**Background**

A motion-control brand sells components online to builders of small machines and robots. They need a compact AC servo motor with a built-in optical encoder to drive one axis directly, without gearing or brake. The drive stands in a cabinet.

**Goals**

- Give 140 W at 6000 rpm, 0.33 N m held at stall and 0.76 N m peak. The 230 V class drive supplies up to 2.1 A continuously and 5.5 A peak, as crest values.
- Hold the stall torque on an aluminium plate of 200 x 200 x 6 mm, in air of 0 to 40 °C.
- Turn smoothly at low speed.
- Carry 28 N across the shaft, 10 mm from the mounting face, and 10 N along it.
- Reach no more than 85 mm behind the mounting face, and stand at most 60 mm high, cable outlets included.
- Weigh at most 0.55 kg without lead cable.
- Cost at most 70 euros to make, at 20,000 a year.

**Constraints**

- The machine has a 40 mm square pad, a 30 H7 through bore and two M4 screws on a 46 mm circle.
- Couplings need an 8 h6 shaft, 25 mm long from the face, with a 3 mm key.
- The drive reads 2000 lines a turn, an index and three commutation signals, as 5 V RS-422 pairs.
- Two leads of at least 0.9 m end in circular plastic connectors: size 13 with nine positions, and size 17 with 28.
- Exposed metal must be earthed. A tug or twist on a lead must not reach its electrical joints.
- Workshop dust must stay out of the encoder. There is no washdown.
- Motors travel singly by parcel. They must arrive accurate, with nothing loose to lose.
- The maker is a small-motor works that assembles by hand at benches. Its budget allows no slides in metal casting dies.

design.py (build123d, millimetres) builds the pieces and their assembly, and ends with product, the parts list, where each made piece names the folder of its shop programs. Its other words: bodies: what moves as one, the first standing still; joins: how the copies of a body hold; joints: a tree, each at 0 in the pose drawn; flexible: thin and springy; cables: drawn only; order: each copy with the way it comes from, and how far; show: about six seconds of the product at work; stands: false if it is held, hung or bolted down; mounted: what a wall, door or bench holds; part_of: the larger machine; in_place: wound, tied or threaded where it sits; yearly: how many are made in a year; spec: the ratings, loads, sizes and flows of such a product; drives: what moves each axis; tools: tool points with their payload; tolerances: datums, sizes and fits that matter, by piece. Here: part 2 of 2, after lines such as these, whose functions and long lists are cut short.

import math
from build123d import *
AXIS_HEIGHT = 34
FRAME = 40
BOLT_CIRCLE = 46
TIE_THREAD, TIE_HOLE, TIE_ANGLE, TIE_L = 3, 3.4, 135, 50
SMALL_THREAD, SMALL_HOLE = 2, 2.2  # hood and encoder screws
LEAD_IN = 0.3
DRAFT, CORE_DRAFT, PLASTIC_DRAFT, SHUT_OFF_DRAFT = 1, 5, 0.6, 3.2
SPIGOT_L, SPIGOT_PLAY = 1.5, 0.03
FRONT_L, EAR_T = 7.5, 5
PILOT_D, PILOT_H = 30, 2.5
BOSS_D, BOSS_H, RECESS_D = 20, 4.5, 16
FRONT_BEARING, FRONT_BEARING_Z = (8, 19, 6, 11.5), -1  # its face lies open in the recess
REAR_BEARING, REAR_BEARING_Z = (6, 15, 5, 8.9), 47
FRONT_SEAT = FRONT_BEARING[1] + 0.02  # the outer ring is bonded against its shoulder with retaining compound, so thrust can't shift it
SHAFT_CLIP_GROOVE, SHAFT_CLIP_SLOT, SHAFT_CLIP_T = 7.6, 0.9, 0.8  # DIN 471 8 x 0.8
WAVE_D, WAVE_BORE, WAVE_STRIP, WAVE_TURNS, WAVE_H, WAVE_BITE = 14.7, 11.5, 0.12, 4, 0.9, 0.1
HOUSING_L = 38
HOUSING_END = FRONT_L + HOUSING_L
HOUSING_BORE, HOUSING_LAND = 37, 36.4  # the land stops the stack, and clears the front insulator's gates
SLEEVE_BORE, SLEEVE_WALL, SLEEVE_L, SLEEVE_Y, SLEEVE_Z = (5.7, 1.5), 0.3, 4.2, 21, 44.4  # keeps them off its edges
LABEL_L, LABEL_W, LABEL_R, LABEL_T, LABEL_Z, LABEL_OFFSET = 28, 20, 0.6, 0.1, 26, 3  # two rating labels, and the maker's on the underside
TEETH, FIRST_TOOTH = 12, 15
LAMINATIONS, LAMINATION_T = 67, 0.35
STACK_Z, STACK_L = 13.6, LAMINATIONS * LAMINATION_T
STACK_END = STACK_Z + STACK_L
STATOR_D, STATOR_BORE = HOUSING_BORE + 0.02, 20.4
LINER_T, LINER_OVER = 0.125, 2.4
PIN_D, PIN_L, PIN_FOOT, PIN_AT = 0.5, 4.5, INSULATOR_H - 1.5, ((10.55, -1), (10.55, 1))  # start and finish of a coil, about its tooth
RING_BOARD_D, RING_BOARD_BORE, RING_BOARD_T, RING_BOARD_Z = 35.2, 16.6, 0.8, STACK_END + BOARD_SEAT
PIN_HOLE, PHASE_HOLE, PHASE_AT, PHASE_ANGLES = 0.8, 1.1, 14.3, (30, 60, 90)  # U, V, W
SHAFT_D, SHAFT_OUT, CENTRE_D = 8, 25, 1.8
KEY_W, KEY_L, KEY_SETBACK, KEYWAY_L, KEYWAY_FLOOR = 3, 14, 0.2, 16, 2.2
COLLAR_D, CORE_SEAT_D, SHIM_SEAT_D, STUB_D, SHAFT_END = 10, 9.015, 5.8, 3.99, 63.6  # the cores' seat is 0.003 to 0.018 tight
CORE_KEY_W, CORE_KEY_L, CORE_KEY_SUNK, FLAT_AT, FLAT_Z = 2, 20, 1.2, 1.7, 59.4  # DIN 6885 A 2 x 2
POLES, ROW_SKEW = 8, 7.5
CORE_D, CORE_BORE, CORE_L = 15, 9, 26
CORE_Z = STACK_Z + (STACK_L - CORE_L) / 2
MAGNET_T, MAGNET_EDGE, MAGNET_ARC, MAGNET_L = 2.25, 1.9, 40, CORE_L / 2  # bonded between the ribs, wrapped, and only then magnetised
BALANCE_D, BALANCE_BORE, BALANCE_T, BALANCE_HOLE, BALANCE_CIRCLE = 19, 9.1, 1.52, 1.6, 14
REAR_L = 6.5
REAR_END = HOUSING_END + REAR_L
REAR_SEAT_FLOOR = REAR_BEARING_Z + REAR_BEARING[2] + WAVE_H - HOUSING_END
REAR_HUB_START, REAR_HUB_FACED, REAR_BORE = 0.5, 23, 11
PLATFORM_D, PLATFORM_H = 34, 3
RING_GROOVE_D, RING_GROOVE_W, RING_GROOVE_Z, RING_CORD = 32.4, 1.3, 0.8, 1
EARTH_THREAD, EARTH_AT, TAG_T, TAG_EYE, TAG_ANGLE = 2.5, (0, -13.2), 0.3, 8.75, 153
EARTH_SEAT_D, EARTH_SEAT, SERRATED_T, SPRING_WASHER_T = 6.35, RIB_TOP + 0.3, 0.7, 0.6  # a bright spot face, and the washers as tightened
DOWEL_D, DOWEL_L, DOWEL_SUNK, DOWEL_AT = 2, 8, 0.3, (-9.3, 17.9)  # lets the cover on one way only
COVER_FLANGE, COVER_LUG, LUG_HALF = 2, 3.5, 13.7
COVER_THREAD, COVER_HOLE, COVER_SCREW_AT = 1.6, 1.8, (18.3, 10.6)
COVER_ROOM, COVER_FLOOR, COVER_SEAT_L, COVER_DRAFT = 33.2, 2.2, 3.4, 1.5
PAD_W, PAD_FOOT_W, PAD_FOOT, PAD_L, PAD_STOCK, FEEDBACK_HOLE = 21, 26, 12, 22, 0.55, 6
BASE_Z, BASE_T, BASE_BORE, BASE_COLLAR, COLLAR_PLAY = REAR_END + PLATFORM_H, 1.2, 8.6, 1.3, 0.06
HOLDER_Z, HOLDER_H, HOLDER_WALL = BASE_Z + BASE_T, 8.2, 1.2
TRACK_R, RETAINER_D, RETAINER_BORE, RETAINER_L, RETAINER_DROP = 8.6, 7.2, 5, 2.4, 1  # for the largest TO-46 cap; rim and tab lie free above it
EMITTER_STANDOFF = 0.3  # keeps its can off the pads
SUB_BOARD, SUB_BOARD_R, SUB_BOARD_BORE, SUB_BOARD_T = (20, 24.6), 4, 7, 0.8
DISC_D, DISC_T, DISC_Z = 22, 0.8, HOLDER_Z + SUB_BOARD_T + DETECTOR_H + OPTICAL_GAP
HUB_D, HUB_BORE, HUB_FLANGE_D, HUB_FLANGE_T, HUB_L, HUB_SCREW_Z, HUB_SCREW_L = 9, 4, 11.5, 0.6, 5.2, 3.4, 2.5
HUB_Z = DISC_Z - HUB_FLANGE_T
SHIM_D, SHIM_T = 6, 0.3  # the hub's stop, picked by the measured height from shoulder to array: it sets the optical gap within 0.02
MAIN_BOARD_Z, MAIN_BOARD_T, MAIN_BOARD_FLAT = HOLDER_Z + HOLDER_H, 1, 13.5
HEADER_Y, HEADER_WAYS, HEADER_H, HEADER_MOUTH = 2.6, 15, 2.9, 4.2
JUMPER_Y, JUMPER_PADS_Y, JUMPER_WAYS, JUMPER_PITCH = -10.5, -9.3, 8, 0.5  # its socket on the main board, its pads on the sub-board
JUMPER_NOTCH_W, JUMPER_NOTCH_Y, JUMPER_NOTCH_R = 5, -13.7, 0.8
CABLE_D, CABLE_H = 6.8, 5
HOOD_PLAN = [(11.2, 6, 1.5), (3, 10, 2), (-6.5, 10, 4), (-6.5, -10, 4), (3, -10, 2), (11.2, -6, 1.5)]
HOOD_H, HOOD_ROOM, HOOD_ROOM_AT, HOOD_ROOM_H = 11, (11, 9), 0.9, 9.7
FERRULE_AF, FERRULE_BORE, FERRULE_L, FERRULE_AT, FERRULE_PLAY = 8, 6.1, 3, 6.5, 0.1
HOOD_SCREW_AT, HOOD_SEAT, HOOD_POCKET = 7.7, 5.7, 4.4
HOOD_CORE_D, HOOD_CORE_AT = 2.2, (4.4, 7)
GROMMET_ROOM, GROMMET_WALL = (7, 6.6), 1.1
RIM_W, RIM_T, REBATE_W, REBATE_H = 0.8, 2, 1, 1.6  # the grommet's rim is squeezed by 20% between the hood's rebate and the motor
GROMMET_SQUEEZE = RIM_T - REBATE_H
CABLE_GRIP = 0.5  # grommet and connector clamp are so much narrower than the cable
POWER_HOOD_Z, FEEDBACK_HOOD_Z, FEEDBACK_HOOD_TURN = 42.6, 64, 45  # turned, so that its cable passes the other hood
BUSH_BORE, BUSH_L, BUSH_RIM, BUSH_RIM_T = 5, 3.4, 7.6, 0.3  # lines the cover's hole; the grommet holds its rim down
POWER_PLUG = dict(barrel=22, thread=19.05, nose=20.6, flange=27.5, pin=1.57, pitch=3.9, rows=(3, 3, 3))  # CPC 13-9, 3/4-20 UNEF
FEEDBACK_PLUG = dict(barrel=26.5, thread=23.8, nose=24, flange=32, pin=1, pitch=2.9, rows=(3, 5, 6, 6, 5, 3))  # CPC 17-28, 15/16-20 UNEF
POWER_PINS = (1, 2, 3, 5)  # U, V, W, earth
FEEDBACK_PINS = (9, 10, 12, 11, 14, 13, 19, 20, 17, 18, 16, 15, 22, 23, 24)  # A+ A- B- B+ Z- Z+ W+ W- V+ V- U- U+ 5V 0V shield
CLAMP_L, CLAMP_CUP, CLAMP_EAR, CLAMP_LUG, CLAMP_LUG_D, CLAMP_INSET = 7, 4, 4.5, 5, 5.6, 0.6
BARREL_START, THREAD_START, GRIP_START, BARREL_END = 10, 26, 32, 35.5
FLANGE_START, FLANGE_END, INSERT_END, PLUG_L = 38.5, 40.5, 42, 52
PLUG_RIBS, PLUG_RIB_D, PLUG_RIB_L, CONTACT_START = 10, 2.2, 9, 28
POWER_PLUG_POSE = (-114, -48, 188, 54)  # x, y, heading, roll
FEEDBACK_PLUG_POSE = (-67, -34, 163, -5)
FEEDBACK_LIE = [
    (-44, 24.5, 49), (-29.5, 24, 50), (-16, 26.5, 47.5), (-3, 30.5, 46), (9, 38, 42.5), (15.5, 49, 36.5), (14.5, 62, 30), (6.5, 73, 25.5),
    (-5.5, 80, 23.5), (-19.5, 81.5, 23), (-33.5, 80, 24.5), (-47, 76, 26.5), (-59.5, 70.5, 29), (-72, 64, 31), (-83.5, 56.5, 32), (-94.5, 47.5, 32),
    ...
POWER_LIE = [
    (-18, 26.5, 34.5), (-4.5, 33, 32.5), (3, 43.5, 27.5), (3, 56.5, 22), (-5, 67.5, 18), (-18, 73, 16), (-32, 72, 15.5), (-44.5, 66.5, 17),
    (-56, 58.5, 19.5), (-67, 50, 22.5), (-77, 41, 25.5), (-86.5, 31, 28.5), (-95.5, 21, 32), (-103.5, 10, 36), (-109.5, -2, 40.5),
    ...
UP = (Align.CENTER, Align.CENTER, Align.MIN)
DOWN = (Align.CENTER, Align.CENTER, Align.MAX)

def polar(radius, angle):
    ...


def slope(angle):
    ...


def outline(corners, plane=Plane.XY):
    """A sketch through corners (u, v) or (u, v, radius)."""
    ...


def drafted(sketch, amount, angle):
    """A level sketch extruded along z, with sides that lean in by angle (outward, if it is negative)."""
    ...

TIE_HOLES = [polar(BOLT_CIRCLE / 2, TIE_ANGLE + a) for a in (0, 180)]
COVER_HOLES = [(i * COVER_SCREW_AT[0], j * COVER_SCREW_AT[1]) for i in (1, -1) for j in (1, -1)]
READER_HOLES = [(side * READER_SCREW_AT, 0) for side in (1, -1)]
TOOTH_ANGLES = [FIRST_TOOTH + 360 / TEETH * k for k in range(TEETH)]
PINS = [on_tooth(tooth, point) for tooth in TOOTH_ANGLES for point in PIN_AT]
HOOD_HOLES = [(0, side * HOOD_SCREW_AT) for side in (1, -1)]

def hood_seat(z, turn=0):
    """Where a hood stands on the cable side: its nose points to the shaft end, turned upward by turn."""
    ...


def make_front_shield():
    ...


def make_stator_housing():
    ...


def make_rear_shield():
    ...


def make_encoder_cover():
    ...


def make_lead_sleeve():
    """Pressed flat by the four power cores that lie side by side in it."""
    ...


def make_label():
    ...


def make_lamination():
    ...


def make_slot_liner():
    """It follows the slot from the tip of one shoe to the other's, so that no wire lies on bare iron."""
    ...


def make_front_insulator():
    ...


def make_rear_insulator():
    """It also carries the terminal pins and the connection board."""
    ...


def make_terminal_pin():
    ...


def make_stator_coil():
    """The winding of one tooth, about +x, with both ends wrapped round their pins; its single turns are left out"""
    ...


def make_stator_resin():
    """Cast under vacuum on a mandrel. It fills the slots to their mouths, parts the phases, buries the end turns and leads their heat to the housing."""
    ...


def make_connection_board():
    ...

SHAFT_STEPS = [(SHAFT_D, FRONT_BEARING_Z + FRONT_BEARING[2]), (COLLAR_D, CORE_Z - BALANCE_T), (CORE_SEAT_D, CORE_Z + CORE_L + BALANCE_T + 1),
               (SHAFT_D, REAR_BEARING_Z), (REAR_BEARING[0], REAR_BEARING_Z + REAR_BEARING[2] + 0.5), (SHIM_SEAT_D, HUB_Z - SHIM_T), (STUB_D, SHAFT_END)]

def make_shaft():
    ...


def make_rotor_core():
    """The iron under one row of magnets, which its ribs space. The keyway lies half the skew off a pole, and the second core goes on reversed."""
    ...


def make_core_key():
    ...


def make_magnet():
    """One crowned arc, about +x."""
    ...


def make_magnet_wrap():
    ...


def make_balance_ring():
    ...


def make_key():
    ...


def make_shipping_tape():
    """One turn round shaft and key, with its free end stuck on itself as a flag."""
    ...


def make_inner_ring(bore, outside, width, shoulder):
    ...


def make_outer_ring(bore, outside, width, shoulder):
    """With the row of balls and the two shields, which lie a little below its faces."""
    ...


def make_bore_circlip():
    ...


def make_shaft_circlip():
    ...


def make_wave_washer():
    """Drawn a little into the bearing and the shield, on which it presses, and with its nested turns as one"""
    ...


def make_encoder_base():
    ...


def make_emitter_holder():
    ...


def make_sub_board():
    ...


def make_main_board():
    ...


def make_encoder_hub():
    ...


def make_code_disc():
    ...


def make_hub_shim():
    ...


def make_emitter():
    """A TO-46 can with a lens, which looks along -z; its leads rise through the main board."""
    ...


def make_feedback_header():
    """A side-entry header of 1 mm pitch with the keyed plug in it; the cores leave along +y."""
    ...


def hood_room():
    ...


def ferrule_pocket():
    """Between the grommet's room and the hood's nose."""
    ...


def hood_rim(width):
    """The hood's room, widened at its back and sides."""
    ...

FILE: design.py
def hood_mouth():
    """The arch in the hood's nose, open to the base."""
    half = CABLE_D / 2 + 0.1
    with BuildSketch(Plane.YZ.offset(HOOD_ROOM_AT)) as mouth:
        with Locations((0, CABLE_H)):
            Circle(half)
        Polygon((-half - CABLE_H * slope(DRAFT), 0), (half + CABLE_H * slope(DRAFT), 0), (half, CABLE_H), (-half, CABLE_H))
    return mouth.sketch


def make_hood():
    with BuildPart() as hood:
        add(drafted(outline(HOOD_PLAN), HOOD_H, SHUT_OFF_DRAFT))
        fillet(hood.edges().group_by(Axis.Z)[-1], 0.5)
        add(drafted(hood_room(), HOOD_ROOM_H, PLASTIC_DRAFT), mode=Mode.SUBTRACT)
        add(drafted(ferrule_pocket(), HOOD_ROOM_H, PLASTIC_DRAFT), mode=Mode.SUBTRACT)
        extrude(hood_rim(REBATE_W), REBATE_H, mode=Mode.SUBTRACT)
        extrude(hood_mouth(), FRAME / 2, mode=Mode.SUBTRACT)
        with BuildSketch(Plane.XY.offset(HOOD_SEAT), mode=Mode.PRIVATE) as pockets:  # pockets for the screw heads, open to the sides
            with Locations(*[(0, side * (HOOD_SCREW_AT + HOOD_POCKET / 2)) for side in (1, -1)]):
                SlotOverall(2 * HOOD_POCKET, HOOD_POCKET, rotation=90)
        add(drafted(pockets.sketch, HOOD_H, -PLASTIC_DRAFT), mode=Mode.SUBTRACT)
        with Locations(*HOOD_HOLES):
            Cylinder(SMALL_HOLE / 2, HOOD_SEAT, align=UP, mode=Mode.SUBTRACT)
        with Locations(*[(HOOD_CORE_AT[0], side * HOOD_CORE_AT[1]) for side in (1, -1)]):
            Cone(HOOD_CORE_D / 2, HOOD_CORE_D / 2 - 0.2, HOOD_ROOM_H - 1, align=UP, mode=Mode.SUBTRACT)
    return hood.part


def make_grommet():
    """It fills the hood behind the ferrule, seals on the cable and stands proud of the base, so that the screws press its rim on the motor."""
    with BuildPart() as grommet:
        add(drafted(hood_room(), HOOD_ROOM_H, PLASTIC_DRAFT))
        extrude(Pos(0, 0, REBATE_H) * hood_rim(RIM_W), -RIM_T)
        with BuildSketch(Plane.XY.offset(-GROMMET_SQUEEZE), mode=Mode.PRIVATE) as room:
            RectangleRounded(*GROMMET_ROOM, 1)
        add(drafted(room.sketch, GROMMET_SQUEEZE + HOOD_ROOM_H - GROMMET_WALL, PLASTIC_DRAFT), mode=Mode.SUBTRACT)
        with Locations(Location((GROMMET_ROOM[0] / 2 - 1, 0, CABLE_H), (0, 90, 0))):
            Cylinder((CABLE_D - CABLE_GRIP) / 2, HOOD_ROOM[0], align=UP, mode=Mode.SUBTRACT)
    return grommet.part


def make_ferrule():
    """As crimped, with its bore pressed into the jacket."""
    with BuildPart() as ferrule:
        with BuildSketch() as hexagon:
            RegularPolygon(FERRULE_AF / 2, 6, major_radius=False)
            fillet(hexagon.vertices(), 1)
            Circle(FERRULE_BORE / 2, mode=Mode.SUBTRACT)
        extrude(amount=FERRULE_L)
        chamfer(ferrule.edges().filter_by(Plane.XY), 0.15)
    return ferrule.part


def make_core_bush():
    with BuildPart() as bush:
        Cylinder(BUSH_RIM / 2, BUSH_RIM_T, align=UP)
        Cylinder(FEEDBACK_HOLE / 2, BUSH_L, align=DOWN)
        Hole(BUSH_BORE / 2)
        fillet(bush.edges().filter_by(GeomType.CIRCLE).filter_by(lambda edge: edge.radius < FEEDBACK_HOLE / 2 - 0.1), 0.3)
    return bush.part


# ---------------------------------------------------------------- connectors; z runs from the clamp to the mating end


def pin_places(pitch, rows, **_):
    return [((k - (count - 1) / 2) * pitch, ((len(rows) - 1) / 2 - row) * pitch) for row, count in enumerate(rows) for k in range(count)]


def make_receptacle(thread, nose, flange, barrel, pin, **grid):
    ridges = [point for z in (42.5, 45.5, 48.5) for point in ((nose / 2, z), (nose / 2 + 1, z + 0.7), (nose / 2 + 1, z + 1.4), (nose / 2, z + 2.1))]
    with BuildPart() as receptacle:
        revolve(outline([(0, THREAD_START), (thread / 2, THREAD_START), (thread / 2, BARREL_END), (barrel / 2 + 0.8, BARREL_END), (barrel / 2 + 0.8, FLANGE_START),
                         (flange / 2, FLANGE_START, 0.4), (flange / 2, FLANGE_END, 0.4), (nose / 2, FLANGE_END), *ridges, (nose / 2, PLUG_L, 0.4),
                         (nose / 2 - 1.6, PLUG_L), (nose / 2 - 1.6, INSERT_END), (0, INSERT_END)], Plane.XZ), Axis.Z)
        with Locations((0, nose / 2 - 1.6, INSERT_END)):
            Box(2, 1.6, PLUG_L - INSERT_END - 1, align=UP)  # the polarising key
        with Locations(*pin_places(**grid)):
            Hole(pin / 2 + 0.5)
    return receptacle.part


def clamp_half(barrel, side, lug):
    """Half a cup whose web bears on the cable, with a lug for each screw."""
    with BuildPart() as half:
        Cylinder(barrel / 2 - CLAMP_INSET, CLAMP_L, align=UP)
        with Locations(Location((0, 0, CLAMP_L / 2), (0, side * 90, 0))):
            with Locations(*[(0, way * (barrel / 2 - CLAMP_INSET)) for way in (1, -1)]):
                Cylinder(CLAMP_LUG_D / 2, lug, align=UP)
        Cone(barrel / 2 - 2, barrel / 2 - 3.4, CLAMP_CUP, align=UP, mode=Mode.SUBTRACT)
        Hole((CABLE_D - CABLE_GRIP) / 2)
        split(bisect_by=Plane.YZ, keep=Keep.TOP if side > 0 else Keep.BOTTOM)
    return half.part


def clamp_screws(barrel, **_):
    return [Location((CLAMP_EAR, way * (barrel / 2 - CLAMP_INSET), CLAMP_L / 2), (0, 90, 0)) for way in (1, -1)]


def make_backshell(barrel, thread, **_):
    with BuildPart() as shell:
        revolve(outline([(barrel / 2 - 2, CLAMP_L), (barrel / 2 - CLAMP_INSET, CLAMP_L), (barrel / 2, BARREL_START), (barrel / 2, GRIP_START), (barrel / 2 + 1.2, GRIP_START),
                         (barrel / 2 + 1.2, BARREL_END), (thread / 2, BARREL_END), (thread / 2, THREAD_START - 1), (barrel / 2 - 2, THREAD_START - 2)], Plane.XZ), Axis.Z)
        with Locations((0, 0, CLAMP_L)):
            Box(barrel, 2 * barrel, BARREL_START - CLAMP_L, align=(Align.MIN, Align.CENTER, Align.MIN), mode=Mode.SUBTRACT)
        with Locations((0, 0, GRIP_START)), PolarLocations(barrel / 2, PLUG_RIBS, 9):
            Cylinder(PLUG_RIB_D / 2, PLUG_RIB_L, align=DOWN)
        add(clamp_half(barrel, -1, CLAMP_LUG))
        with Locations(*clamp_screws(barrel)):
            Hole(1.1)
    return shell.part


def make_clamp_bar(barrel, **_):
    with BuildPart() as bar:
        add(clamp_half(barrel, 1, CLAMP_EAR))
        with Locations(*clamp_screws(barrel)):
            Hole(1.55)
            Cylinder(2.9, barrel, align=UP, mode=Mode.SUBTRACT)
    return bar.part


def make_contact(pin, **_):
    """A crimp pin, from the mouth of its barrel."""
    held = INSERT_END - CONTACT_START
    with BuildPart() as contact:
        Cylinder(pin / 2 + 0.5, held, align=UP)
        Cylinder(pin / 2, held + 7, align=UP)
        fillet(contact.edges().sort_by(Axis.Z)[-1], 0.3 * pin)
    return contact.part


# ---------------------------------------------------------------- screws and small standard parts


def make_pan_screw(d, length, head_d, head_h):
    with BuildPart() as screw:
        revolve(outline([(0, -length), (0.38 * d, -length), (d / 2, 0.12 * d - length), (d / 2, 0), (head_d / 2, 0), (head_d / 2, head_h, 0.55 * head_h), (0, head_h)], Plane.XZ), Axis.Z)
        with Locations((0, 0, head_h)), PolarLocations(0, 2, 0, 180):
            Box(0.55 * head_d, 0.13 * head_d, 0.55 * head_h, align=DOWN, mode=Mode.SUBTRACT)
    return screw.part


def make_tie_screw():
    head_d, head_h = 5.5, 3
    with BuildPart() as screw:
        revolve(outline([(0, -TIE_L), (1.15, -TIE_L), (TIE_THREAD / 2, 0.35 - TIE_L), (TIE_THREAD / 2, 0), (head_d / 2, 0), (head_d / 2, head_h, 0.3), (0, head_h)], Plane.XZ), Axis.Z)
        with BuildSketch(Plane.XY.offset(head_h)):
            RegularPolygon(1.25, 6, major_radius=False)
        extrude(amount=-1.65, mode=Mode.SUBTRACT)
    return screw.part


def make_tapping_screw():
    with BuildPart() as screw:
        add(make_pan_screw(2.9, 7.2, 5.5, 2.4))
        with Locations((0, 0, -7.2)):
            Cone(0.3, 1.1, 2.3, align=DOWN)
    return screw.part


def make_set_screw():
    with BuildPart() as screw:
        Cylinder(SMALL_THREAD / 2, HUB_SCREW_L, align=DOWN)
        chamfer(screw.edges().sort_by(Axis.Z)[0], 0.24)
        with BuildSketch():
            RegularPolygon(0.45, 6, major_radius=False)
        extrude(amount=-0.8, mode=Mode.SUBTRACT)
    return screw.part


def make_earth_tag():
    with BuildPart() as tag:
        with BuildSketch():
            Circle(2.4)
            with Locations((TAG_EYE / 2, 0)):
                SlotCenterToCenter(TAG_EYE, 2.5)
            Circle(1.35, mode=Mode.SUBTRACT)
            with Locations((TAG_EYE, 0)):
                Circle(0.6, mode=Mode.SUBTRACT)
        extrude(amount=TAG_T)
    return tag.part


def make_serrated_washer():
    """Its teeth bite into shield and tag, and keep the tag from turning."""
    with BuildPart() as washer:
        with BuildSketch():
            Circle(2.75)
            Circle(1.35, mode=Mode.SUBTRACT)
            with PolarLocations(2.75, 9):
                Rectangle(1.4, 0.3, mode=Mode.SUBTRACT)
        extrude(amount=SERRATED_T)
    return washer.part


def make_spring_washer():
    with BuildPart() as washer:
        with BuildSketch():
            Circle(2.55)
            Circle(1.3, mode=Mode.SUBTRACT)
            Rectangle(3, 0.3, align=(Align.MIN, Align.CENTER), mode=Mode.SUBTRACT)
        extrude(amount=SPRING_WASHER_T)
    return washer.part


def make_dowel():
    with BuildPart() as dowel:
        Cylinder(DOWEL_D / 2, DOWEL_L, align=UP)
        chamfer(dowel.edges().filter_by(GeomType.CIRCLE), LEAD_IN)
    return dowel.part


def make_cover_ring():
    with BuildPart() as ring:
        Torus(16.5, RING_CORD / 2)
    return ring.part


# ---------------------------------------------------------------- places

MOTOR = Location(Plane((0, 0, AXIS_HEIGHT), x_dir=(0, 0, 1), z_dir=(-1, 0, 0)))
POWER_HOOD, FEEDBACK_HOOD = MOTOR * hood_seat(POWER_HOOD_Z), MOTOR * hood_seat(FEEDBACK_HOOD_Z, FEEDBACK_HOOD_TURN)
HOODS = (POWER_HOOD, FEEDBACK_HOOD)


def at(z, x=0, y=0, turn=0):
    return MOTOR * Pos(x, y, z) * Rot(0, 0, turn)


def plug_place(x, y, heading, roll, flange):
    return Location(Plane((x, y, flange / 2), x_dir=(0, 0, 1), z_dir=(*polar(1, heading), 0))) * Rot(0, 0, -roll)


POWER_END, FEEDBACK_END = plug_place(*POWER_PLUG_POSE, POWER_PLUG["flange"]), plug_place(*FEEDBACK_PLUG_POSE, FEEDBACK_PLUG["flange"])
POWER_CONTACTS = [pin_places(**POWER_PLUG)[n - 1] for n in POWER_PINS]
FEEDBACK_CONTACTS = [pin_places(**FEEDBACK_PLUG)[n - 1] for n in FEEDBACK_PINS]
EARTH_TAG = at(HOUSING_END + EARTH_SEAT - SERRATED_T - TAG_T, *EARTH_AT, TAG_ANGLE)
FLIP = Rot(180, 0, 0)
ROWS = [at(CORE_Z, turn=-ROW_SKEW / 2), at(CORE_Z + CORE_L, turn=ROW_SKEW / 2) * FLIP]

if __name__ == "__main__":
    lamination, slot_liner, coil, magnet, balance_ring = make_lamination(), make_slot_liner(), make_stator_coil(), make_magnet(), make_balance_ring()
    terminal_pin, core = make_terminal_pin(), make_rotor_core()
    hood, grommet, ferrule, label = make_hood(), make_grommet(), make_ferrule(), make_label()
    tie_screw, cover_screw = make_tie_screw(), make_pan_screw(COVER_THREAD, 6, 3.2, 1.3)
    hood_screw, reader_screw = make_pan_screw(SMALL_THREAD, 8, 4, 1.6), make_pan_screw(SMALL_THREAD, 14, 4, 1.6)
    clamp_screw, power_contact, feedback_contact = make_tapping_screw(), make_contact(**POWER_PLUG), make_contact(**FEEDBACK_PLUG)
    assembly = Compound(children=[
        at(0) * make_front_shield(),  # Front shield-1
        at(FRONT_L) * make_stator_housing(),  # Stator housing-1
        at(HOUSING_END) * make_rear_shield(),  # Rear shield-1
        at(REAR_END) * make_encoder_cover(),  # Encoder cover-1
        *[at(REAR_END, *xy) * tie_screw for xy in TIE_HOLES],  # Tie screw with thread lock
        *[at(REAR_END + COVER_LUG, *xy) * cover_screw for xy in COVER_HOLES],  # Cover screw with thread lock
        at(REAR_END + RING_GROOVE_Z + RING_GROOVE_W / 2) * make_cover_ring(),  # Cover O-ring-1
        at(HOUSING_END + DOWEL_SUNK, *DOWEL_AT) * make_dowel(),  # Cover dowel-1
        Pos(-LABEL_Z, -LABEL_OFFSET, AXIS_HEIGHT + FRAME / 2) * label,  # Label-1
        Pos(-LABEL_Z, -FRAME / 2, AXIS_HEIGHT + LABEL_OFFSET) * Rot(90, 0, 0) * label,  # Label-2
        Pos(-LABEL_Z, LABEL_OFFSET, AXIS_HEIGHT - FRAME / 2) * FLIP * label,  # Label-3
        *[at(STACK_Z + k * LAMINATION_T) * lamination for k in range(LAMINATIONS)],  # Stator lamination
        *[at(STACK_Z - LINER_OVER, turn=a - FIRST_TOOTH) * slot_liner for a in TOOTH_ANGLES],  # Slot liner
        at(STACK_Z) * FLIP * make_front_insulator(),  # Front insulator-1
        at(STACK_END) * make_rear_insulator(),  # Rear insulator-1
        *[at(STACK_END + PIN_FOOT, *xy) * terminal_pin for xy in PINS],  # Terminal pin
        *[at(STACK_Z, turn=a) * coil for a in TOOTH_ANGLES],  # Stator coil
        at(STACK_Z) * make_stator_resin(),  # Stator resin-1
        at(RING_BOARD_Z) * make_connection_board(),  # Connection board-1
        at(SLEEVE_Z, 0, SLEEVE_Y) * Rot(90, 0, 0) * make_lead_sleeve(),  # Lead sleeve-1
        EARTH_TAG * make_earth_tag(),  # Earth tag-1
        EARTH_TAG * Pos(0, 0, TAG_T) * make_serrated_washer(),  # Earth serrated washer-1
        EARTH_TAG * FLIP * make_spring_washer(),  # Earth spring washer-1
        EARTH_TAG * FLIP * Pos(0, 0, SPRING_WASHER_T) * make_pan_screw(EARTH_THREAD, 6, 5, 2.1),  # Earth screw-1
        at(0) * make_shaft(),  # Shaft-1
        at(CORE_Z + CORE_L / 2, CORE_KEY_SUNK - CORE_BORE / 2) * Rot(0, -90, 0) * make_core_key(),  # Core key-1
        *[row * core for row in ROWS],  # Rotor core
        *[row * Rot(0, 0, k * 360 / POLES) * magnet for row in ROWS for k in range(POLES)],  # Rotor magnet
        at(CORE_Z) * make_magnet_wrap(),  # Magnet wrap-1
        *[at(z) * balance_ring for z in (CORE_Z - BALANCE_T, CORE_Z + CORE_L)],  # Balance ring
        Pos(SHAFT_OUT - KEY_SETBACK - KEY_L / 2, 0, AXIS_HEIGHT - KEYWAY_FLOOR) * FLIP * make_key(),  # Key-1
        at(KEY_SETBACK - SHAFT_OUT) * make_shipping_tape(),  # Shipping tape-1
        at(FRONT_BEARING_Z) * make_outer_ring(*FRONT_BEARING),  # Front bearing outer ring-1
        at(FRONT_BEARING_Z) * make_inner_ring(*FRONT_BEARING),  # Front bearing inner ring-1
        at(REAR_BEARING_Z) * make_outer_ring(*REAR_BEARING),  # Rear bearing outer ring-1
        at(REAR_BEARING_Z) * make_inner_ring(*REAR_BEARING),  # Rear bearing inner ring-1
        at(FRONT_BEARING_Z + FRONT_BEARING[2]) * make_bore_circlip(),  # Bore circlip-1
        at(FRONT_BEARING_Z - SHAFT_CLIP_T, turn=90) * make_shaft_circlip(),  # Shaft circlip-1
        at(REAR_BEARING_Z + REAR_BEARING[2] - WAVE_BITE) * make_wave_washer(),  # Wave washer-1
        at(BASE_Z) * make_encoder_base(),  # Encoder base-1
        at(HOLDER_Z) * make_sub_board(),  # Detector board-1
        at(HUB_Z - SHIM_T) * make_hub_shim(),  # Hub shim-1
        at(HUB_Z, turn=180) * make_encoder_hub(),  # Encoder hub-1
        at(DISC_Z) * make_code_disc(),  # Encoder disc-1
        at(HUB_Z + HUB_SCREW_Z, -FLAT_AT - HUB_SCREW_L) * Rot(0, -90, 0) * make_set_screw(),  # Hub set screw with thread lock-1
        at(HOLDER_Z) * make_emitter_holder(),  # Emitter holder-1
        at(MAIN_BOARD_Z) * make_main_board(),  # Encoder board-1
        at(MAIN_BOARD_Z - EMITTER_STANDOFF, 0, TRACK_R) * make_emitter(),  # Emitter-1
        at(MAIN_BOARD_Z + MAIN_BOARD_T, 0, HEADER_Y) * make_feedback_header(),  # Feedback header-1
        *[at(MAIN_BOARD_Z + MAIN_BOARD_T, *xy) * reader_screw for xy in READER_HOLES],  # Encoder screw with thread lock
        FEEDBACK_HOOD * make_core_bush(),  # Cable bush-1
        *[place * hood for place in HOODS],  # Hood
        *[place * grommet for place in HOODS],  # Grommet
        *[place * Location((FERRULE_AT, 0, CABLE_H), (0, 90, 0)) * ferrule for place in HOODS],  # Cable ferrule
        *[place * Pos(*xy, HOOD_SEAT) * hood_screw for place in HOODS for xy in HOOD_HOLES],  # Hood screw with thread lock
        POWER_END * make_receptacle(**POWER_PLUG),  # Power plug-1
        POWER_END * make_backshell(**POWER_PLUG),  # Power plug backshell-1
        POWER_END * make_clamp_bar(**POWER_PLUG),  # Power plug clamp bar-1
        *[POWER_END * Pos(*xy, CONTACT_START) * power_contact for xy in POWER_CONTACTS],  # Power contact
        FEEDBACK_END * make_receptacle(**FEEDBACK_PLUG),  # Feedback plug-1
        FEEDBACK_END * make_backshell(**FEEDBACK_PLUG),  # Feedback plug backshell-1
        FEEDBACK_END * make_clamp_bar(**FEEDBACK_PLUG),  # Feedback plug clamp bar-1
        *[FEEDBACK_END * Pos(*xy, CONTACT_START) * feedback_contact for xy in FEEDBACK_CONTACTS],  # Feedback contact
        *[end * place * clamp_screw for end, plug in ((POWER_END, POWER_PLUG), (FEEDBACK_END, FEEDBACK_PLUG)) for place in clamp_screws(**plug)],  # Clamp screw
    ])


# ---------------------------------------------------------------- wiring

POWER_CORE, SIGNAL_CORE, JUMPER_T = 1.4, 0.6, 0.3  # over the insulation, on 0.5 and 0.08 mm2
JACKET_IN_HOOD, JACKET_IN_PLUG = GROMMET_ROOM[0] / 2, BARREL_START + 2
# The middle of the signal cores' bundle inside the cover, and its heading
SIGNAL_LOOP = [((0, FRAME / 2, FEEDBACK_HOOD_Z), (0, -1, 0)), ((0, 17.5, FEEDBACK_HOOD_Z), (0, -1, 0)), ((0, 15, 67), (0, -0.1, 1)), ((0, 11, 71), (0, -1, 0)),
               ((6, 0, 71), (0, -1, 0)), ((-2, -8, 71), (-1, 0, 0)), ((-12, 3, 68.8), (0, 1, -0.2))]


def way(place, point, heading):
    """A point of a cable and its heading there, given in the frame of place."""
    return ["frame", list((place * Pos(*point)).position), list((place * Pos(*heading)).position - place.position)]


def jacket(hood_place, lie, plug):
    through = [way(hood_place, (x, 0, CABLE_H), (1, 0, 0)) for x in (JACKET_IN_HOOD, HOOD_PLAN[0][0])]
    ends = [way(plug, (0, 0, z), (0, 0, 1)) for z in (0, JACKET_IN_PLUG)]
    points = [through[-1][1], *lie, ends[0][1]]
    loose = [["frame", list(p), list((Vector(*after) - Vector(*before)).normalized())] for before, p, after in zip(points, lie, points[2:])]
    return {"d": CABLE_D, "finish": "#4b4b4b plastic", "through": through + loose + ends}


def power_core(x, colour, *inside):
    sleeved = [((x, y, SLEEVE_Z), (0, -1, 0)) for y in (SLEEVE_Y, SLEEVE_Y - SLEEVE_L)]
    return {"d": POWER_CORE, "finish": f"{colour} plastic", "through": [
        way(POWER_HOOD, (JACKET_IN_HOOD, -x, CABLE_H), (-1, 0, 0)), *[way(MOTOR, *point) for point in (*sleeved, *inside)]]}


def phase_core(place, colour, angle, heading, *passing):
    """It lies in that place of the sleeve, and runs over the board to its hole."""
    return power_core(place * POWER_CORE, colour, *passing, ((*polar(PHASE_AT, angle), RING_BOARD_Z + RING_BOARD_T + 0.3), heading))


def earth_core(x):
    """It runs round the hub, and so is long enough to be fixed before the rear shield is closed."""
    eye = (MOTOR.inverse() * EARTH_TAG * Pos(TAG_EYE, 0, -0.5)).position
    round_hub = [((*polar(14, a), HOUSING_END + rise), (*polar(1, a + 90), 0.1)) for a, rise in ((135, 0.5), (180, 2))]
    return power_core(x, "green", *round_hub, (tuple(eye), (0.6, -0.7, 0.4)))


def signal_core(number, colour):
    """The fifteen cores make a turn behind the board, so that the cover lifts off far enough to unplug them."""
    column, row = number // 3 - 2, number % 3 - 1
    pitch, pin, board = SIGNAL_CORE + 0.1, number - HEADER_WAYS // 2, MAIN_BOARD_Z + MAIN_BOARD_T
    loop = []
    for point, heading in SIGNAL_LOOP:
        along = Vector(*heading).normalized()
        left = Vector(-along.Y, along.X, 0).normalized()
        loop.append(way(MOTOR, Vector(*point) + pitch * (column * left + row * along.cross(left)), heading))
    bow = ((SIGNAL_LOOP[-1][0][0] - column * pitch + pin) / 2, 10.6 + 0.9 * column, board + 2.2 + row * pitch)
    return {"d": SIGNAL_CORE, "finish": f"{colour} plastic", "through": [
        way(FEEDBACK_HOOD, (JACKET_IN_HOOD, -column * pitch, CABLE_H + row * pitch), (-1, 0, 0)), *loop,
        way(MOTOR, bow, (1, 0, 0)), way(MOTOR, (pin, HEADER_Y + HEADER_MOUTH, board + HEADER_H / 2), (0, -1, 0))]}


def plug_core(plug, contact, d, colour):
    return {"d": d, "finish": f"{colour} plastic", "through": [
        way(plug, (0.3 * contact[0], 0.3 * contact[1], JACKET_IN_PLUG), (0, 0, 1)), way(plug, (*contact, THREAD_START - 1), (0, 0, 1)), way(plug, (*contact, CONTACT_START), (0, 0, 1))]}


def jumper_lead(number):
    """One way of the flat jumper: up the holder's wall, through the board's notch into a fold of slack, and back to the socket."""
    x, low, board = (number - (JUMPER_WAYS - 1) / 2) * JUMPER_PITCH, HOLDER_Z + SUB_BOARD_T + 0.2, MAIN_BOARD_Z + MAIN_BOARD_T
    rising, falling = JUMPER_NOTCH_Y - 0.65, JUMPER_NOTCH_Y - 0.25
    run = [(JUMPER_PADS_Y, low, -1, 0), (rising + 2.4, low, -1, 0), (rising, low + 2.4, 0, 1), (rising, board, 0, 1), (rising + 3.9, board + 3.9, 1, 0),
           (-4, board + 3.9, 1, 0), (-3, board + 2.9, 0, -1), (-4, board + 1.9, -1, 0), (falling + 1.9, board + 1.9, -1, 0), (falling, board, 0, -1),
           (falling, MAIN_BOARD_Z + 0.1, 0, -1), (falling + 1, MAIN_BOARD_Z - 0.9, 1, 0), (JUMPER_Y, MAIN_BOARD_Z - 0.9, 1, 0)]
    return {"d": JUMPER_T, "finish": "white plastic", "through": [way(MOTOR, (x, y, z), (0, *heading)) for y, z, *heading in run]}


POWER_COLOURS = ("red", "white", "black", "green")
SIGNAL_COLOURS = ("blue", "#7fa8e0", "#8fd08f", "green", "#efe6a0", "yellow", "brown", "#c9a27e", "grey", "#d0d0d0", "#e8d8e8", "white", "red", "black", "silver")


def copies(name, count):
    return [f"{name}-{n + 1}" for n in range(count)]


def toward(place, heading):
    return way(place, (0, 0, 0), heading)[2]


def put(names, side, travel):
    return {"put": [names] if isinstance(names, str) else names, "from": side, "travel": travel}


def plug_steps(name, place, pins, screws):
    back, across = toward(place, (0, 0, -1)), toward(place, (1, 0, 0))
    return [{"group": f"{name} plug", "steps": [{"put": [f"{name} plug-1"]}, put(copies(f"{name} contact", pins), back, 30), put(f"{name} plug backshell-1", back, 15),
                                                put(f"{name} plug clamp bar-1", across, 15), put(screws, across, 15)]}, put(f"@{name} plug", [0, -1, 0], 60)]


def plug_thread(male, thread, **_):
    return [{"male": male, "d": thread, "pitch": 1.27, "from": [0, 0, THREAD_START], "to": [0, 0, BARREL_END]}]


FRONT, REAR, CABLE_SIDE, DOWNWARD = [1, 0, 0], [-1, 0, 0], [0, 1, 0], [0, 0, -1]
STACK = copies("Stator lamination", LAMINATIONS)
LINERS, COILS, TERMINALS = copies("Slot liner", TEETH), copies("Stator coil", TEETH), copies("Terminal pin", len(PINS))
CORES, MAGNETS = copies("Rotor core", 2), copies("Rotor magnet", 2 * POLES)
BLACK = "#2b2c2d plastic"

product = {
    "name": "Compact AC servo motor, 40 mm frame, 140 W",
    "yearly": 20000,
    "part_of": "servo axis of a machine or small robot",
    "stands": False,
    "mounted": ["Front shield-1"],
    "pieces": {
        "Front shield": {"folder": "front_shield", "material": "aluminium A380", "finish": "aluminium"},
        "Stator housing": {"folder": "stator_housing", "material": "aluminium 6063-T6", "finish": "#38383a paint"},
        "Rear shield": {"folder": "rear_shield", "material": "aluminium A380", "finish": "aluminium"},
        "Encoder cover": {"folder": "encoder_cover", "material": "aluminium A380", "finish": "aluminium"},
        "Label": {"folder": "label", "material": "PET", "finish": "#d2d4da plastic"},
        "Stator lamination": {"folder": "stator_lamination", "material": "electrical steel M270-35A", "finish": "steel"},
        "Slot liner": {"folder": "slot_liner", "material": "PET", "finish": "white plastic"},
        "Front insulator": {"folder": "front_insulator", "material": "PBT-GF30 V0", "finish": "#e6dfc8 plastic"},
        "Rear insulator": {"folder": "rear_insulator", "material": "PBT-GF30 V0", "finish": "#e6dfc8 plastic"},
        "Connection board": {"folder": "connection_board", "material": "FR4"},
        "Shaft": {"folder": "shaft", "material": "steel C45", "finish": "bright steel"},
        "Rotor core": {"folder": "rotor_core", "material": "sintered steel", "finish": "steel"},  # soft magnetic iron powder
        "Balance ring": {"folder": "balance_ring", "material": "brass C260", "finish": "brass"},
        "Encoder base": {"folder": "encoder_base", "material": "PPS-GF40", "finish": "black plastic"},
        "Emitter holder": {"folder": "emitter_holder", "material": "PPS-GF40", "finish": "black plastic"},
        "Encoder hub": {"folder": "encoder_hub", "material": "brass C360", "finish": "brass"},
        "Detector board": {"folder": "detector_board", "material": "FR4"},
        "Encoder board": {"folder": "encoder_board", "material": "FR4"},
        "Hood": {"folder": "hood", "material": "PBT-GF30 V0", "finish": "black plastic"},
        "Grommet": {"folder": "grommet", "material": "rubber NBR", "finish": "black rubber"},
        "Stator coil": {"bought": "enamelled copper winding wire 0.3 mm, grade 2, class F, 75 turns, 1.25 ohm", "material": "copper", "finish": "copper", "grams": 3.4},
        "Terminal pin": {"bought": "barbed terminal pin 0.5 x 4.5, tinned, 5 A", "material": "phosphor bronze", "finish": "tinned", "grams": 0.008},
        "Stator resin": {"bought": "filled epoxy potting resin, class F, 1.2 W/mK, 20 kV/mm", "material": "epoxy", "finish": "#3a2f28 plastic", "grams": 8},
        "Core key": {"bought": "parallel key DIN6885 A 2 x 2 x 20, steel C45", "material": "steel C45", "finish": "bright steel", "grams": 0.6},
        "Rotor magnet": {"bought": "sintered neodymium arc magnet N48SH, crowned, R7.5 x 2.25 x 13", "material": "neodymium", "finish": "nickel", "grams": 1.24},
        "Magnet wrap": {"bought": "glass-fibre banding tape with epoxy, 0.15 mm", "material": "glass fibre", "finish": "#b9b98a plastic", "grams": 0.45},
        "Key": {"bought": "square-ended parallel key DIN6885 B 3 x 3 x 14, steel C45", "material": "steel C45", "finish": "bright steel", "grams": 1},
        "Shipping tape": {"bought": "crepe paper masking tape 12 mm", "material": "paper", "finish": "#e9d49a plastic", "grams": 0.05},
        "Front bearing outer ring": {"bought": "BEARING 698", "finish": "blackened steel"},
        "Front bearing inner ring": {"bought": "BEARING 698"},
        "Rear bearing outer ring": {"bought": "BEARING 696"},
        "Rear bearing inner ring": {"bought": "BEARING 696"},
        "Bore circlip": {"bought": "bore circlip DIN 472 19 x 1, groove 20 x 1.1", "material": "spring steel", "finish": "blackened spring steel", "grams": 0.8},
        "Shaft circlip": {"bought": "shaft circlip DIN 471 8 x 0.8, groove 7.6 x 0.9", "material": "spring steel", "finish": "blackened spring steel", "grams": 0.235, "flexible": True},
        "Wave washer": {"bought": "nested wave spring washer for bearing 696, 14.7 x 11.5 x 0.12, four turns, three waves, free height 1.6, 44 N/mm", "material": "spring steel", "finish": "bright steel", "grams": 0.25, "flexible": True},
        "Cover O-ring": {"bought": "ORING 32x1"},

        "Encoder disc": {"bought": "chrome-on-glass encoder disc 22 x 9.2 x 0.8, 2000 lines, index and 8-pole commutation tracks", "material": "glass", "finish": "clear", "grams": 0.6},
        "Hub shim": {"bought": "shim ring 4 x 6 x 0.3, steel, picked from 0.1 to 0.5 in steps of 0.025", "material": "steel", "finish": "bright steel", "grams": 0.04},
        "Emitter": {"bought": "infrared LED 850 nm 20 mA with lens, TO-46", "material": "steel", "finish": "gold", "grams": 0.3},
        "Feedback header": {"bought": "side-entry header with keyed plug, 1 mm pitch, SH pattern, 15 way, 1 A, rated to 105 C", "material": "PA6", "finish": "#efe9d8 plastic", "grams": 0.4},  # a heat-resistant polyamide
        "Cable bush": {"bought": "nylon cable bush with rim, for a 6 mm hole, bore 5", "material": "PA6", "finish": "black plastic", "grams": 0.04},
        "Cable ferrule": {"bought": "cable crimp ferrule for a 6.8 jacket, nickel-plated, crimped to a hexagon 8 x 3", "material": "brass", "finish": "nickel", "grams": 0.65},
        "Lead sleeve": {"bought": "varnished glass-fibre sleeving, bore 4, wall 0.3, class F, 2.5 kV", "material": "glass fibre", "finish": "#e8dcb0 plastic", "grams": 0.03},
        "Earth tag": {"bought": "solder tag M2.5, straight", "material": "brass, tinned", "finish": "tinned", "grams": 0.076},
        "Earth serrated washer": {"bought": "serrated lock washer DIN 6798 A 2.7, for M2.5", "material": "spring steel", "finish": "zinc steel", "grams": 0.05},
        "Earth spring washer": {"bought": "spring lock washer M2.5, DIN 127 B, 2.6 x 5.1 x 0.6", "material": "spring steel", "finish": "zinc steel", "grams": 0.07},
        "Cover dowel": {"bought": "ISO2338 2x8"},
        "Tie screw with thread lock": {"bought": "ISO4762 M3x50", "finish": "zinc steel"},
        "Cover screw with thread lock": {"bought": "ISO7045 M1.6x6"},
        "Hood screw with thread lock": {"bought": "ISO7045 M2x8"},
        "Encoder screw with thread lock": {"bought": "ISO7045 M2x14"},
        "Earth screw": {"bought": "ISO7045 M2.5x6"},
        "Hub set screw with thread lock": {"bought": "ISO4026 M2x2.5"},
        "Clamp screw": {"bought": "TAPPING 2.9x9.5"},
        "Power plug": {"bought": "circular plastic connector CPC 13-9, cable receptacle, 9 way, 600 V 13 A", "material": "PA6 V0", "finish": BLACK, "grams": 7, "threads": plug_thread(True, **POWER_PLUG)},
        "Power plug backshell": {"bought": "CPC size 13 backshell with cable saddle", "material": "PA6 V0", "finish": BLACK, "grams": 5, "threads": plug_thread(False, **POWER_PLUG)},
        "Power plug clamp bar": {"bought": "CPC size 13 cable clamp bar", "material": "PA6 V0", "finish": BLACK, "grams": 1.3},
        "Power contact": {"bought": "crimp pin contact 1.57 mm, 13 A", "material": "brass", "finish": "gold", "grams": 0.35},
        "Feedback plug": {"bought": "circular plastic connector CPC 17-28, cable receptacle, 28 way, 7.5 A", "material": "PA6 V0", "finish": BLACK, "grams": 10, "threads": plug_thread(True, **FEEDBACK_PLUG)},
        "Feedback plug backshell": {"bought": "CPC size 17 backshell with cable saddle", "material": "PA6 V0", "finish": BLACK, "grams": 6.5, "threads": plug_thread(False, **FEEDBACK_PLUG)},
        "Feedback plug clamp bar": {"bought": "CPC size 17 cable clamp bar", "material": "PA6 V0", "finish": BLACK, "grams": 1.8},
        "Feedback contact": {"bought": "crimp pin contact 1.0 mm, 7.5 A", "material": "brass", "finish": "gold", "grams": 0.15},
    },
    "bodies": {
        "frame": ["Front shield-1"],
        "rotor": ["Shaft-1", "Core key-1", *CORES, *MAGNETS, "Magnet wrap-1", *copies("Balance ring", 2), "Key-1", "Shipping tape-1", "Front bearing inner ring-1",
                  "Rear bearing inner ring-1", "Shaft circlip-1", "Hub shim-1", "Encoder hub-1", "Encoder disc-1", "Hub set screw with thread lock-1"],
    },
    # Spigots and tie screws hold the shields. Their faces meet the housing bare, and so carry the earth; a bead of sealant in each
    # spigot's chamfer is left out
    "joins": [
        *[[a, b, "glue"] for a, b in zip(STACK, STACK[1:])],  # bonding varnish
        *[[sheet, "Stator housing-1", join] for sheet in STACK for join in ("press", "glue")],  # shrunk on, with epoxy in the joint
        *[[name, "Stator resin-1", "glue"] for name in ("Stator housing-1", "Front insulator-1", "Rear insulator-1", "Connection board-1", *LINERS, *COILS)],
        *[[pin, "Rear insulator-1", "press"] for pin in TERMINALS],
        *[[COILS[k // 2], pin, "solder"] for k, pin in enumerate(TERMINALS)],
        *[[pin, "Connection board-1", "solder"] for pin in TERMINALS],
        *[[name, "Shaft-1", "press"] for name in ("Core key-1", *CORES)],
        *[[ring, name, "glue"] for ring, name in zip(copies("Balance ring", 2), CORES)],
        *[[arc, CORES[k // POLES], "glue"] for k, arc in enumerate(MAGNETS)],
        ["Magnet wrap-1", MAGNETS[0], "glue"],
        ["Shipping tape-1", "Shaft-1", "glue"], ["Shipping tape-1", "Key-1", "glue"],  # the key is also tight between its keyway's flanks
        ["Front bearing inner ring-1", "Shaft-1", "press"], ["Rear bearing inner ring-1", "Shaft-1", "press"],  # tight by their seats' k5
        ["Front bearing outer ring-1", "Front shield-1", "glue"], ["Cover dowel-1", "Rear shield-1", "press"],
        ["Bore circlip-1", "Front shield-1", "snap"], ["Shaft circlip-1", "Shaft-1", "snap"],
        ["Encoder disc-1", "Encoder hub-1", "glue"], ["Detector board-1", "Encoder base-1", "glue"],
        ["Emitter-1", "Encoder board-1", "solder"], ["Feedback header-1", "Encoder board-1", "solder"],
        *[[name, "Stator housing-1", "glue"] for name in copies("Label", 3)],
        *[[pin, "Power plug-1", "press"] for pin in copies("Power contact", len(POWER_PINS))],
        *[[pin, "Feedback plug-1", "press"] for pin in copies("Feedback contact", len(FEEDBACK_PINS))],
    ],
    "joints": [{"name": "shaft", "type": "hinge", "on": "frame", "moves": "rotor", "at": [0, 0, AXIS_HEIGHT], "axis": FRONT}],
    "drives": [{"joint": "shaft", "by": ["Stator coil-1", "Rotor magnet-1"], "rated": 0.33, "peak": 0.76, "speed": 36000, "brake": False}],
    "tools": [{"on": "Shaft-1", "at": [10, 0, AXIS_HEIGHT], "payload_kg": 2.85}],  # 28 N across the shaft, 10 mm from the flange
    # Supply: the servo drive in its own cabinet, which also holds the fuses, the current limit and the stop circuit.
    #   Motor rail: three phases, 230 V class, 1.85 A at stall and 4.9 A peak, by the power cable (4 x 0.5 mm2): U, V, W from pins 1, 2, 3
    #   to the connection board and its twelve coils in star (5 ohm a phase, 92 V of back EMF between lines at 6000 rpm, 35 W of loss at a
    #   lasting stall); earth from pin 5 to the tag in the rear shield.
    #   The stall rating holds on an aluminium plate of 200 x 200 x 6 in air of 40 C: frame 85 C, hottest coil 115 C, its liner 110 C. The motor has no heat
    #   sensor; the drive's thermal model guards it, and is set lower on a smaller mount.
    #   Encoder rail: 5 V, 0.25 A, by the feedback cable (pins 22, 23, shield 24) to the encoder board, which feeds the emitter and, by the flat
    #   jumper, the detector board. A, B, Z (pins 9 to 14) and U, V, W (pins 15 to 20) return as RS-422 pairs. No brake, no fan.
    "cables": [
        jacket(POWER_HOOD, POWER_LIE, POWER_END),
        jacket(FEEDBACK_HOOD, FEEDBACK_LIE, FEEDBACK_END),
        phase_core(0.5, POWER_COLOURS[0], PHASE_ANGLES[0], (1, -0.3, -0.5), ((4.2, 11.5, 45), (1, -0.8, 0))),
        phase_core(1.5, POWER_COLOURS[1], PHASE_ANGLES[1], (1, -0.2, -0.4)),
        phase_core(-0.5, POWER_COLOURS[2], PHASE_ANGLES[2], (0.3, -1, -0.5)),
        earth_core(-1.5 * POWER_CORE),
        *[signal_core(number, colour) for number, colour in enumerate(SIGNAL_COLOURS)],
        *[plug_core(POWER_END, contact, POWER_CORE, colour) for contact, colour in zip(POWER_CONTACTS, POWER_COLOURS)],
        *[plug_core(FEEDBACK_END, contact, SIGNAL_CORE, colour) for contact, colour in zip(FEEDBACK_CONTACTS, SIGNAL_COLOURS)],
        *[jumper_lead(number) for number in range(JUMPER_WAYS)],
    ],
    # Cables have no steps here. Ferrules, grommets, sleeve, bush and backshells are threaded on before the cores are soldered or plugged
    "order": [
        {"put": ["Stator housing-1"]},
        {"group": "stator", "steps": [
            {"put": [STACK[0]]}, *[put(sheet, REAR, 5) for sheet in STACK[1:]], put("Front insulator-1", FRONT, 10), put("Rear insulator-1", REAR, 10), put(TERMINALS, REAR, 5),
            put(LINERS, FRONT, 35), {"put": COILS, "in_place": "wound"}, put("Connection board-1", REAR, 10)]},
        put("@stator", REAR, 45), put("Lead sleeve-1", REAR, 5), {"put": ["Stator resin-1"], "in_place": "poured"},
        {"group": "front end", "steps": [
            {"put": ["Front shield-1"]}, put(["Front bearing outer ring-1", "Front bearing inner ring-1"], REAR, 15), put("Bore circlip-1", REAR, 10),
            {"group": "rotor", "steps": [
                {"put": ["Shaft-1"]}, put("Balance ring-1", REAR, 60), put("Core key-1", DOWNWARD, 5),
                *[step for k, name in enumerate(CORES) for step in (put(name, REAR, 60), put(MAGNETS[k * POLES:(k + 1) * POLES], REAR, 30))],
                put("Balance ring-2", REAR, 30), {"put": ["Magnet wrap-1"], "in_place": "wound"}, put(["Rear bearing outer ring-1", "Rear bearing inner ring-1"], REAR, 25)]},
            put("@rotor", REAR, 40), put("Shaft circlip-1", FRONT, 30)]},
        put("@front end", FRONT, 65),
        {"group": "rear end", "steps": [
            {"put": ["Rear shield-1"]}, put("Cover dowel-1", REAR, 10), put("Earth serrated washer-1", FRONT, 10), put("Earth tag-1", FRONT, 10),
            put("Earth spring washer-1", FRONT, 10), put("Earth screw-1", FRONT, 15), put("Wave washer-1", FRONT, 10)]},
        put("@rear end", REAR, 25), put(copies("Tie screw with thread lock", 2), REAR, 55),
        {"group": "encoder base", "steps": [{"put": ["Encoder base-1"]}, put("Detector board-1", REAR, 10)]},
        put("@encoder base", REAR, 15), put("Hub shim-1", REAR, 10),
        {"group": "code wheel", "steps": [{"put": ["Encoder hub-1"]}, put("Encoder disc-1", REAR, 10)]},
        put("@code wheel", REAR, 10), put("Hub set screw with thread lock-1", DOWNWARD, 10), put("Emitter holder-1", REAR, 15),
        {"group": "encoder board", "steps": [{"put": ["Encoder board-1"]}, put("Feedback header-1", REAR, 10), put("Emitter-1", FRONT, 10)]},
        put("@encoder board", REAR, 10), put(copies("Encoder screw with thread lock", 2), REAR, 20),
        put("Cover O-ring-1", REAR, 20), put("Encoder cover-1", REAR, 25), put(copies("Cover screw with thread lock", 4), REAR, 30),
        put("Cable bush-1", CABLE_SIDE, 10), put(copies("Grommet", 2), CABLE_SIDE, 15), put(copies("Cable ferrule", 2), CABLE_SIDE, 15),
        put(copies("Hood", 2), CABLE_SIDE, 15), put(copies("Hood screw with thread lock", 4), CABLE_SIDE, 20),
        *plug_steps("Feedback", FEEDBACK_END, len(FEEDBACK_PINS), copies("Clamp screw", 4)[2:]),
        *plug_steps("Power", POWER_END, len(POWER_PINS), copies("Clamp screw", 4)[:2]),
        put("Label-1", [0, 0, 1], 10), put("Label-2", [0, -1, 0], 10), put("Label-3", DOWNWARD, 10), put("Key-1", DOWNWARD, 6), {"put": ["Shipping tape-1"], "in_place": "wound"},
    ],
    "show": [{"move": {"shaft": 90}, "seconds": 0.7}, {"move": {"shaft": 180}, "seconds": 0.7}, {"move": {"shaft": 1260}, "seconds": 2.4, "steady": True},
             {"move": {"shaft": 0}, "seconds": 2.2}],
    # The places of the shoulders keep the bearings' preload between 15 and 30 N
    "tolerances": {
        "Shaft": {"general": "ISO 2768-mK", "datums": [[0, (SHAFT_D + COLLAR_D) / 4, SHAFT_STEPS[0][1]], [0, SHAFT_D / 2, FRONT_BEARING_Z + 2]],
                  "features": [{"at": [0, SHAFT_D / 2, -SHAFT_OUT / 2], "size": "h6", "position": 0.01, "ra": 0.4},
                               {"at": [0, SHAFT_D / 2, FRONT_BEARING_Z + 2], "size": [0, 0.006], "ra": 0.4},  # the bearing seats, k5
                               {"at": [0, CORE_SEAT_D / 2, CORE_Z + CORE_L / 2], "size": "js5", "position": 0.01, "ra": 0.4},
                               {"at": [0, (SHAFT_D + REAR_BEARING[0]) / 4, REAR_BEARING_Z], "place": 0.05},
                               {"at": [0, REAR_BEARING[0] / 2, REAR_BEARING_Z + 2], "size": [0, 0.006], "position": 0.01, "ra": 0.4},
                               {"at": [STUB_D / 2, 0, FLAT_Z], "size": "js5", "position": 0.01, "ra": 0.4},
                               # the keyways' widths, P9
                               {"at": [-KEYWAY_FLOOR - 0.7, 0, KEYWAY_L - SHAFT_OUT], "size": [-0.011, 0.014], "ra": 1.6},
                               {"at": [0.6 - CORE_BORE / 2, 0, CORE_Z + (CORE_L + CORE_KEY_L) / 2], "size": [-0.011, 0.014], "ra": 1.6}]},
        "Encoder hub": {"datums": [[0, (HUB_D + HUB_BORE) / 4, 0], [0, HUB_BORE / 2, HUB_L / 2]],
                        "features": [{"at": [0, HUB_BORE / 2, HUB_L / 2], "size": "H6", "ra": 0.8}, {"at": [0, (HUB_D + HUB_FLANGE_D) / 4, HUB_FLANGE_T], "place": 0.02}]},
        "Encoder base": {"datums": [[0, -REAR_BORE, 0], [0, (REAR_BORE - COLLAR_PLAY) / 2, -BASE_COLLAR / 2]],
                         "features": [{"at": [0, (REAR_BORE - COLLAR_PLAY) / 2, -BASE_COLLAR / 2], "size": "js11"}]},
        "Encoder cover": {"datums": [[0, -FRAME / 2 + 1, 0], [0, -PLATFORM_D / 2, COVER_SEAT_L / 2]], "features": [{"at": [0, -PLATFORM_D / 2, COVER_SEAT_L / 2], "size": "H8", "ra": 0.8}]},
        "Stator lamination": {"datums": [[0, STATOR_D / 2 - 1, 0], [0, STATOR_D / 2, LAMINATION_T / 2]],  # 0.05 tight in the housing at the most; the epoxy fills any play
                              "features": [{"at": [0, STATOR_D / 2, LAMINATION_T / 2], "size": [-0.04, 0.03]}]},
        "Rotor core": {"datums": [[0, (CORE_D + CORE_BORE) / 4, 0], [0, CORE_BORE / 2, MAGNET_L / 2]], "features": [{"at": [0, CORE_BORE / 2, MAGNET_L / 2], "size": "H6", "ra": 0.8}]},
        "Front shield": {"datums": [[0, PILOT_D / 2 + 2, 0], [0, PILOT_D / 2, -1]],
                         "features": [{"at": [0, PILOT_D / 2, -1], "size": "h7", "ra": 0.8}, {"at": [0, FRONT_SEAT / 2, 2], "size": "js6", "position": 0.02, "ra": 0.8},
                                      {"at": [0, (HOUSING_LAND - SPIGOT_PLAY) / 2, FRONT_L + 0.5], "size": "h7", "position": 0.03},
                                      {"at": [0, (RECESS_D + FRONT_BEARING[1]) / 4, FRONT_BEARING_Z], "place": 0.03}, {"at": [FRAME / 2 - 1, 0, FRONT_L], "place": 0.03}]},
        "Stator housing": {"datums": [[FRAME / 2 - 0.5, 0, HOUSING_L], [HOUSING_BORE / 2, 0, HOUSING_L / 2]],
                           "features": [{"at": [HOUSING_BORE / 2, 0, HOUSING_L / 2], "size": "H7"}, {"at": [HOUSING_LAND / 2, 0, 2], "size": "H7", "position": 0.02},
                                        {"at": [FRAME / 2 - 1, 0, 0], "place": 0.03}]},
        "Rear shield": {"datums": [[FRAME / 2 - 0.5, 0, 0], [(HOUSING_BORE - SPIGOT_PLAY) / 2, 0, -0.5]],
                        "features": [{"at": [(HOUSING_BORE - SPIGOT_PLAY) / 2, 0, -0.5], "size": "h7"}, {"at": [REAR_BEARING[1] / 2, 0, 4], "size": "H7", "position": 0.02, "ra": 0.8},
                                     {"at": [(REAR_BORE + REAR_BEARING[1]) / 4, 0, REAR_SEAT_FLOOR], "place": 0.03},
                                     {"at": [0, REAR_BORE / 2, REAR_SEAT_FLOOR + 1], "size": "H7", "position": 0.02},
                                     # the cover's spigot has 0.03 to 0.09 of play, and its O-ring is squeezed by 15 to 20%
                                     {"at": [0, (PLATFORM_D - SPIGOT_PLAY) / 2, REAR_L + RING_GROOVE_Z / 2], "size": "h7", "position": 0.05},
                                     {"at": [0, RING_GROOVE_D / 2, REAR_L + RING_GROOVE_Z + RING_GROOVE_W / 2], "size": "h9", "ra": 1.6}]},
    },
    "spec": {"grams": 460, "volts": 230, "watts": 140, "rpm": 6000, "celsius": [0, 40], "ambient": 85,  # inside the cover, at a lasting stall in air of 40 C
             "mates": [["Front shield-1", f"PCD {BOLT_CIRCLE}"]],
             "loads": [{"on": "Shaft-1", "newtons": 28, "way": [0, 0, -1], "at": [10, 0, AXIS_HEIGHT]}, {"on": "Shaft-1", "newtons": 10, "way": REAR, "at": [SHAFT_OUT, 0, AXIS_HEIGHT]}]},
}
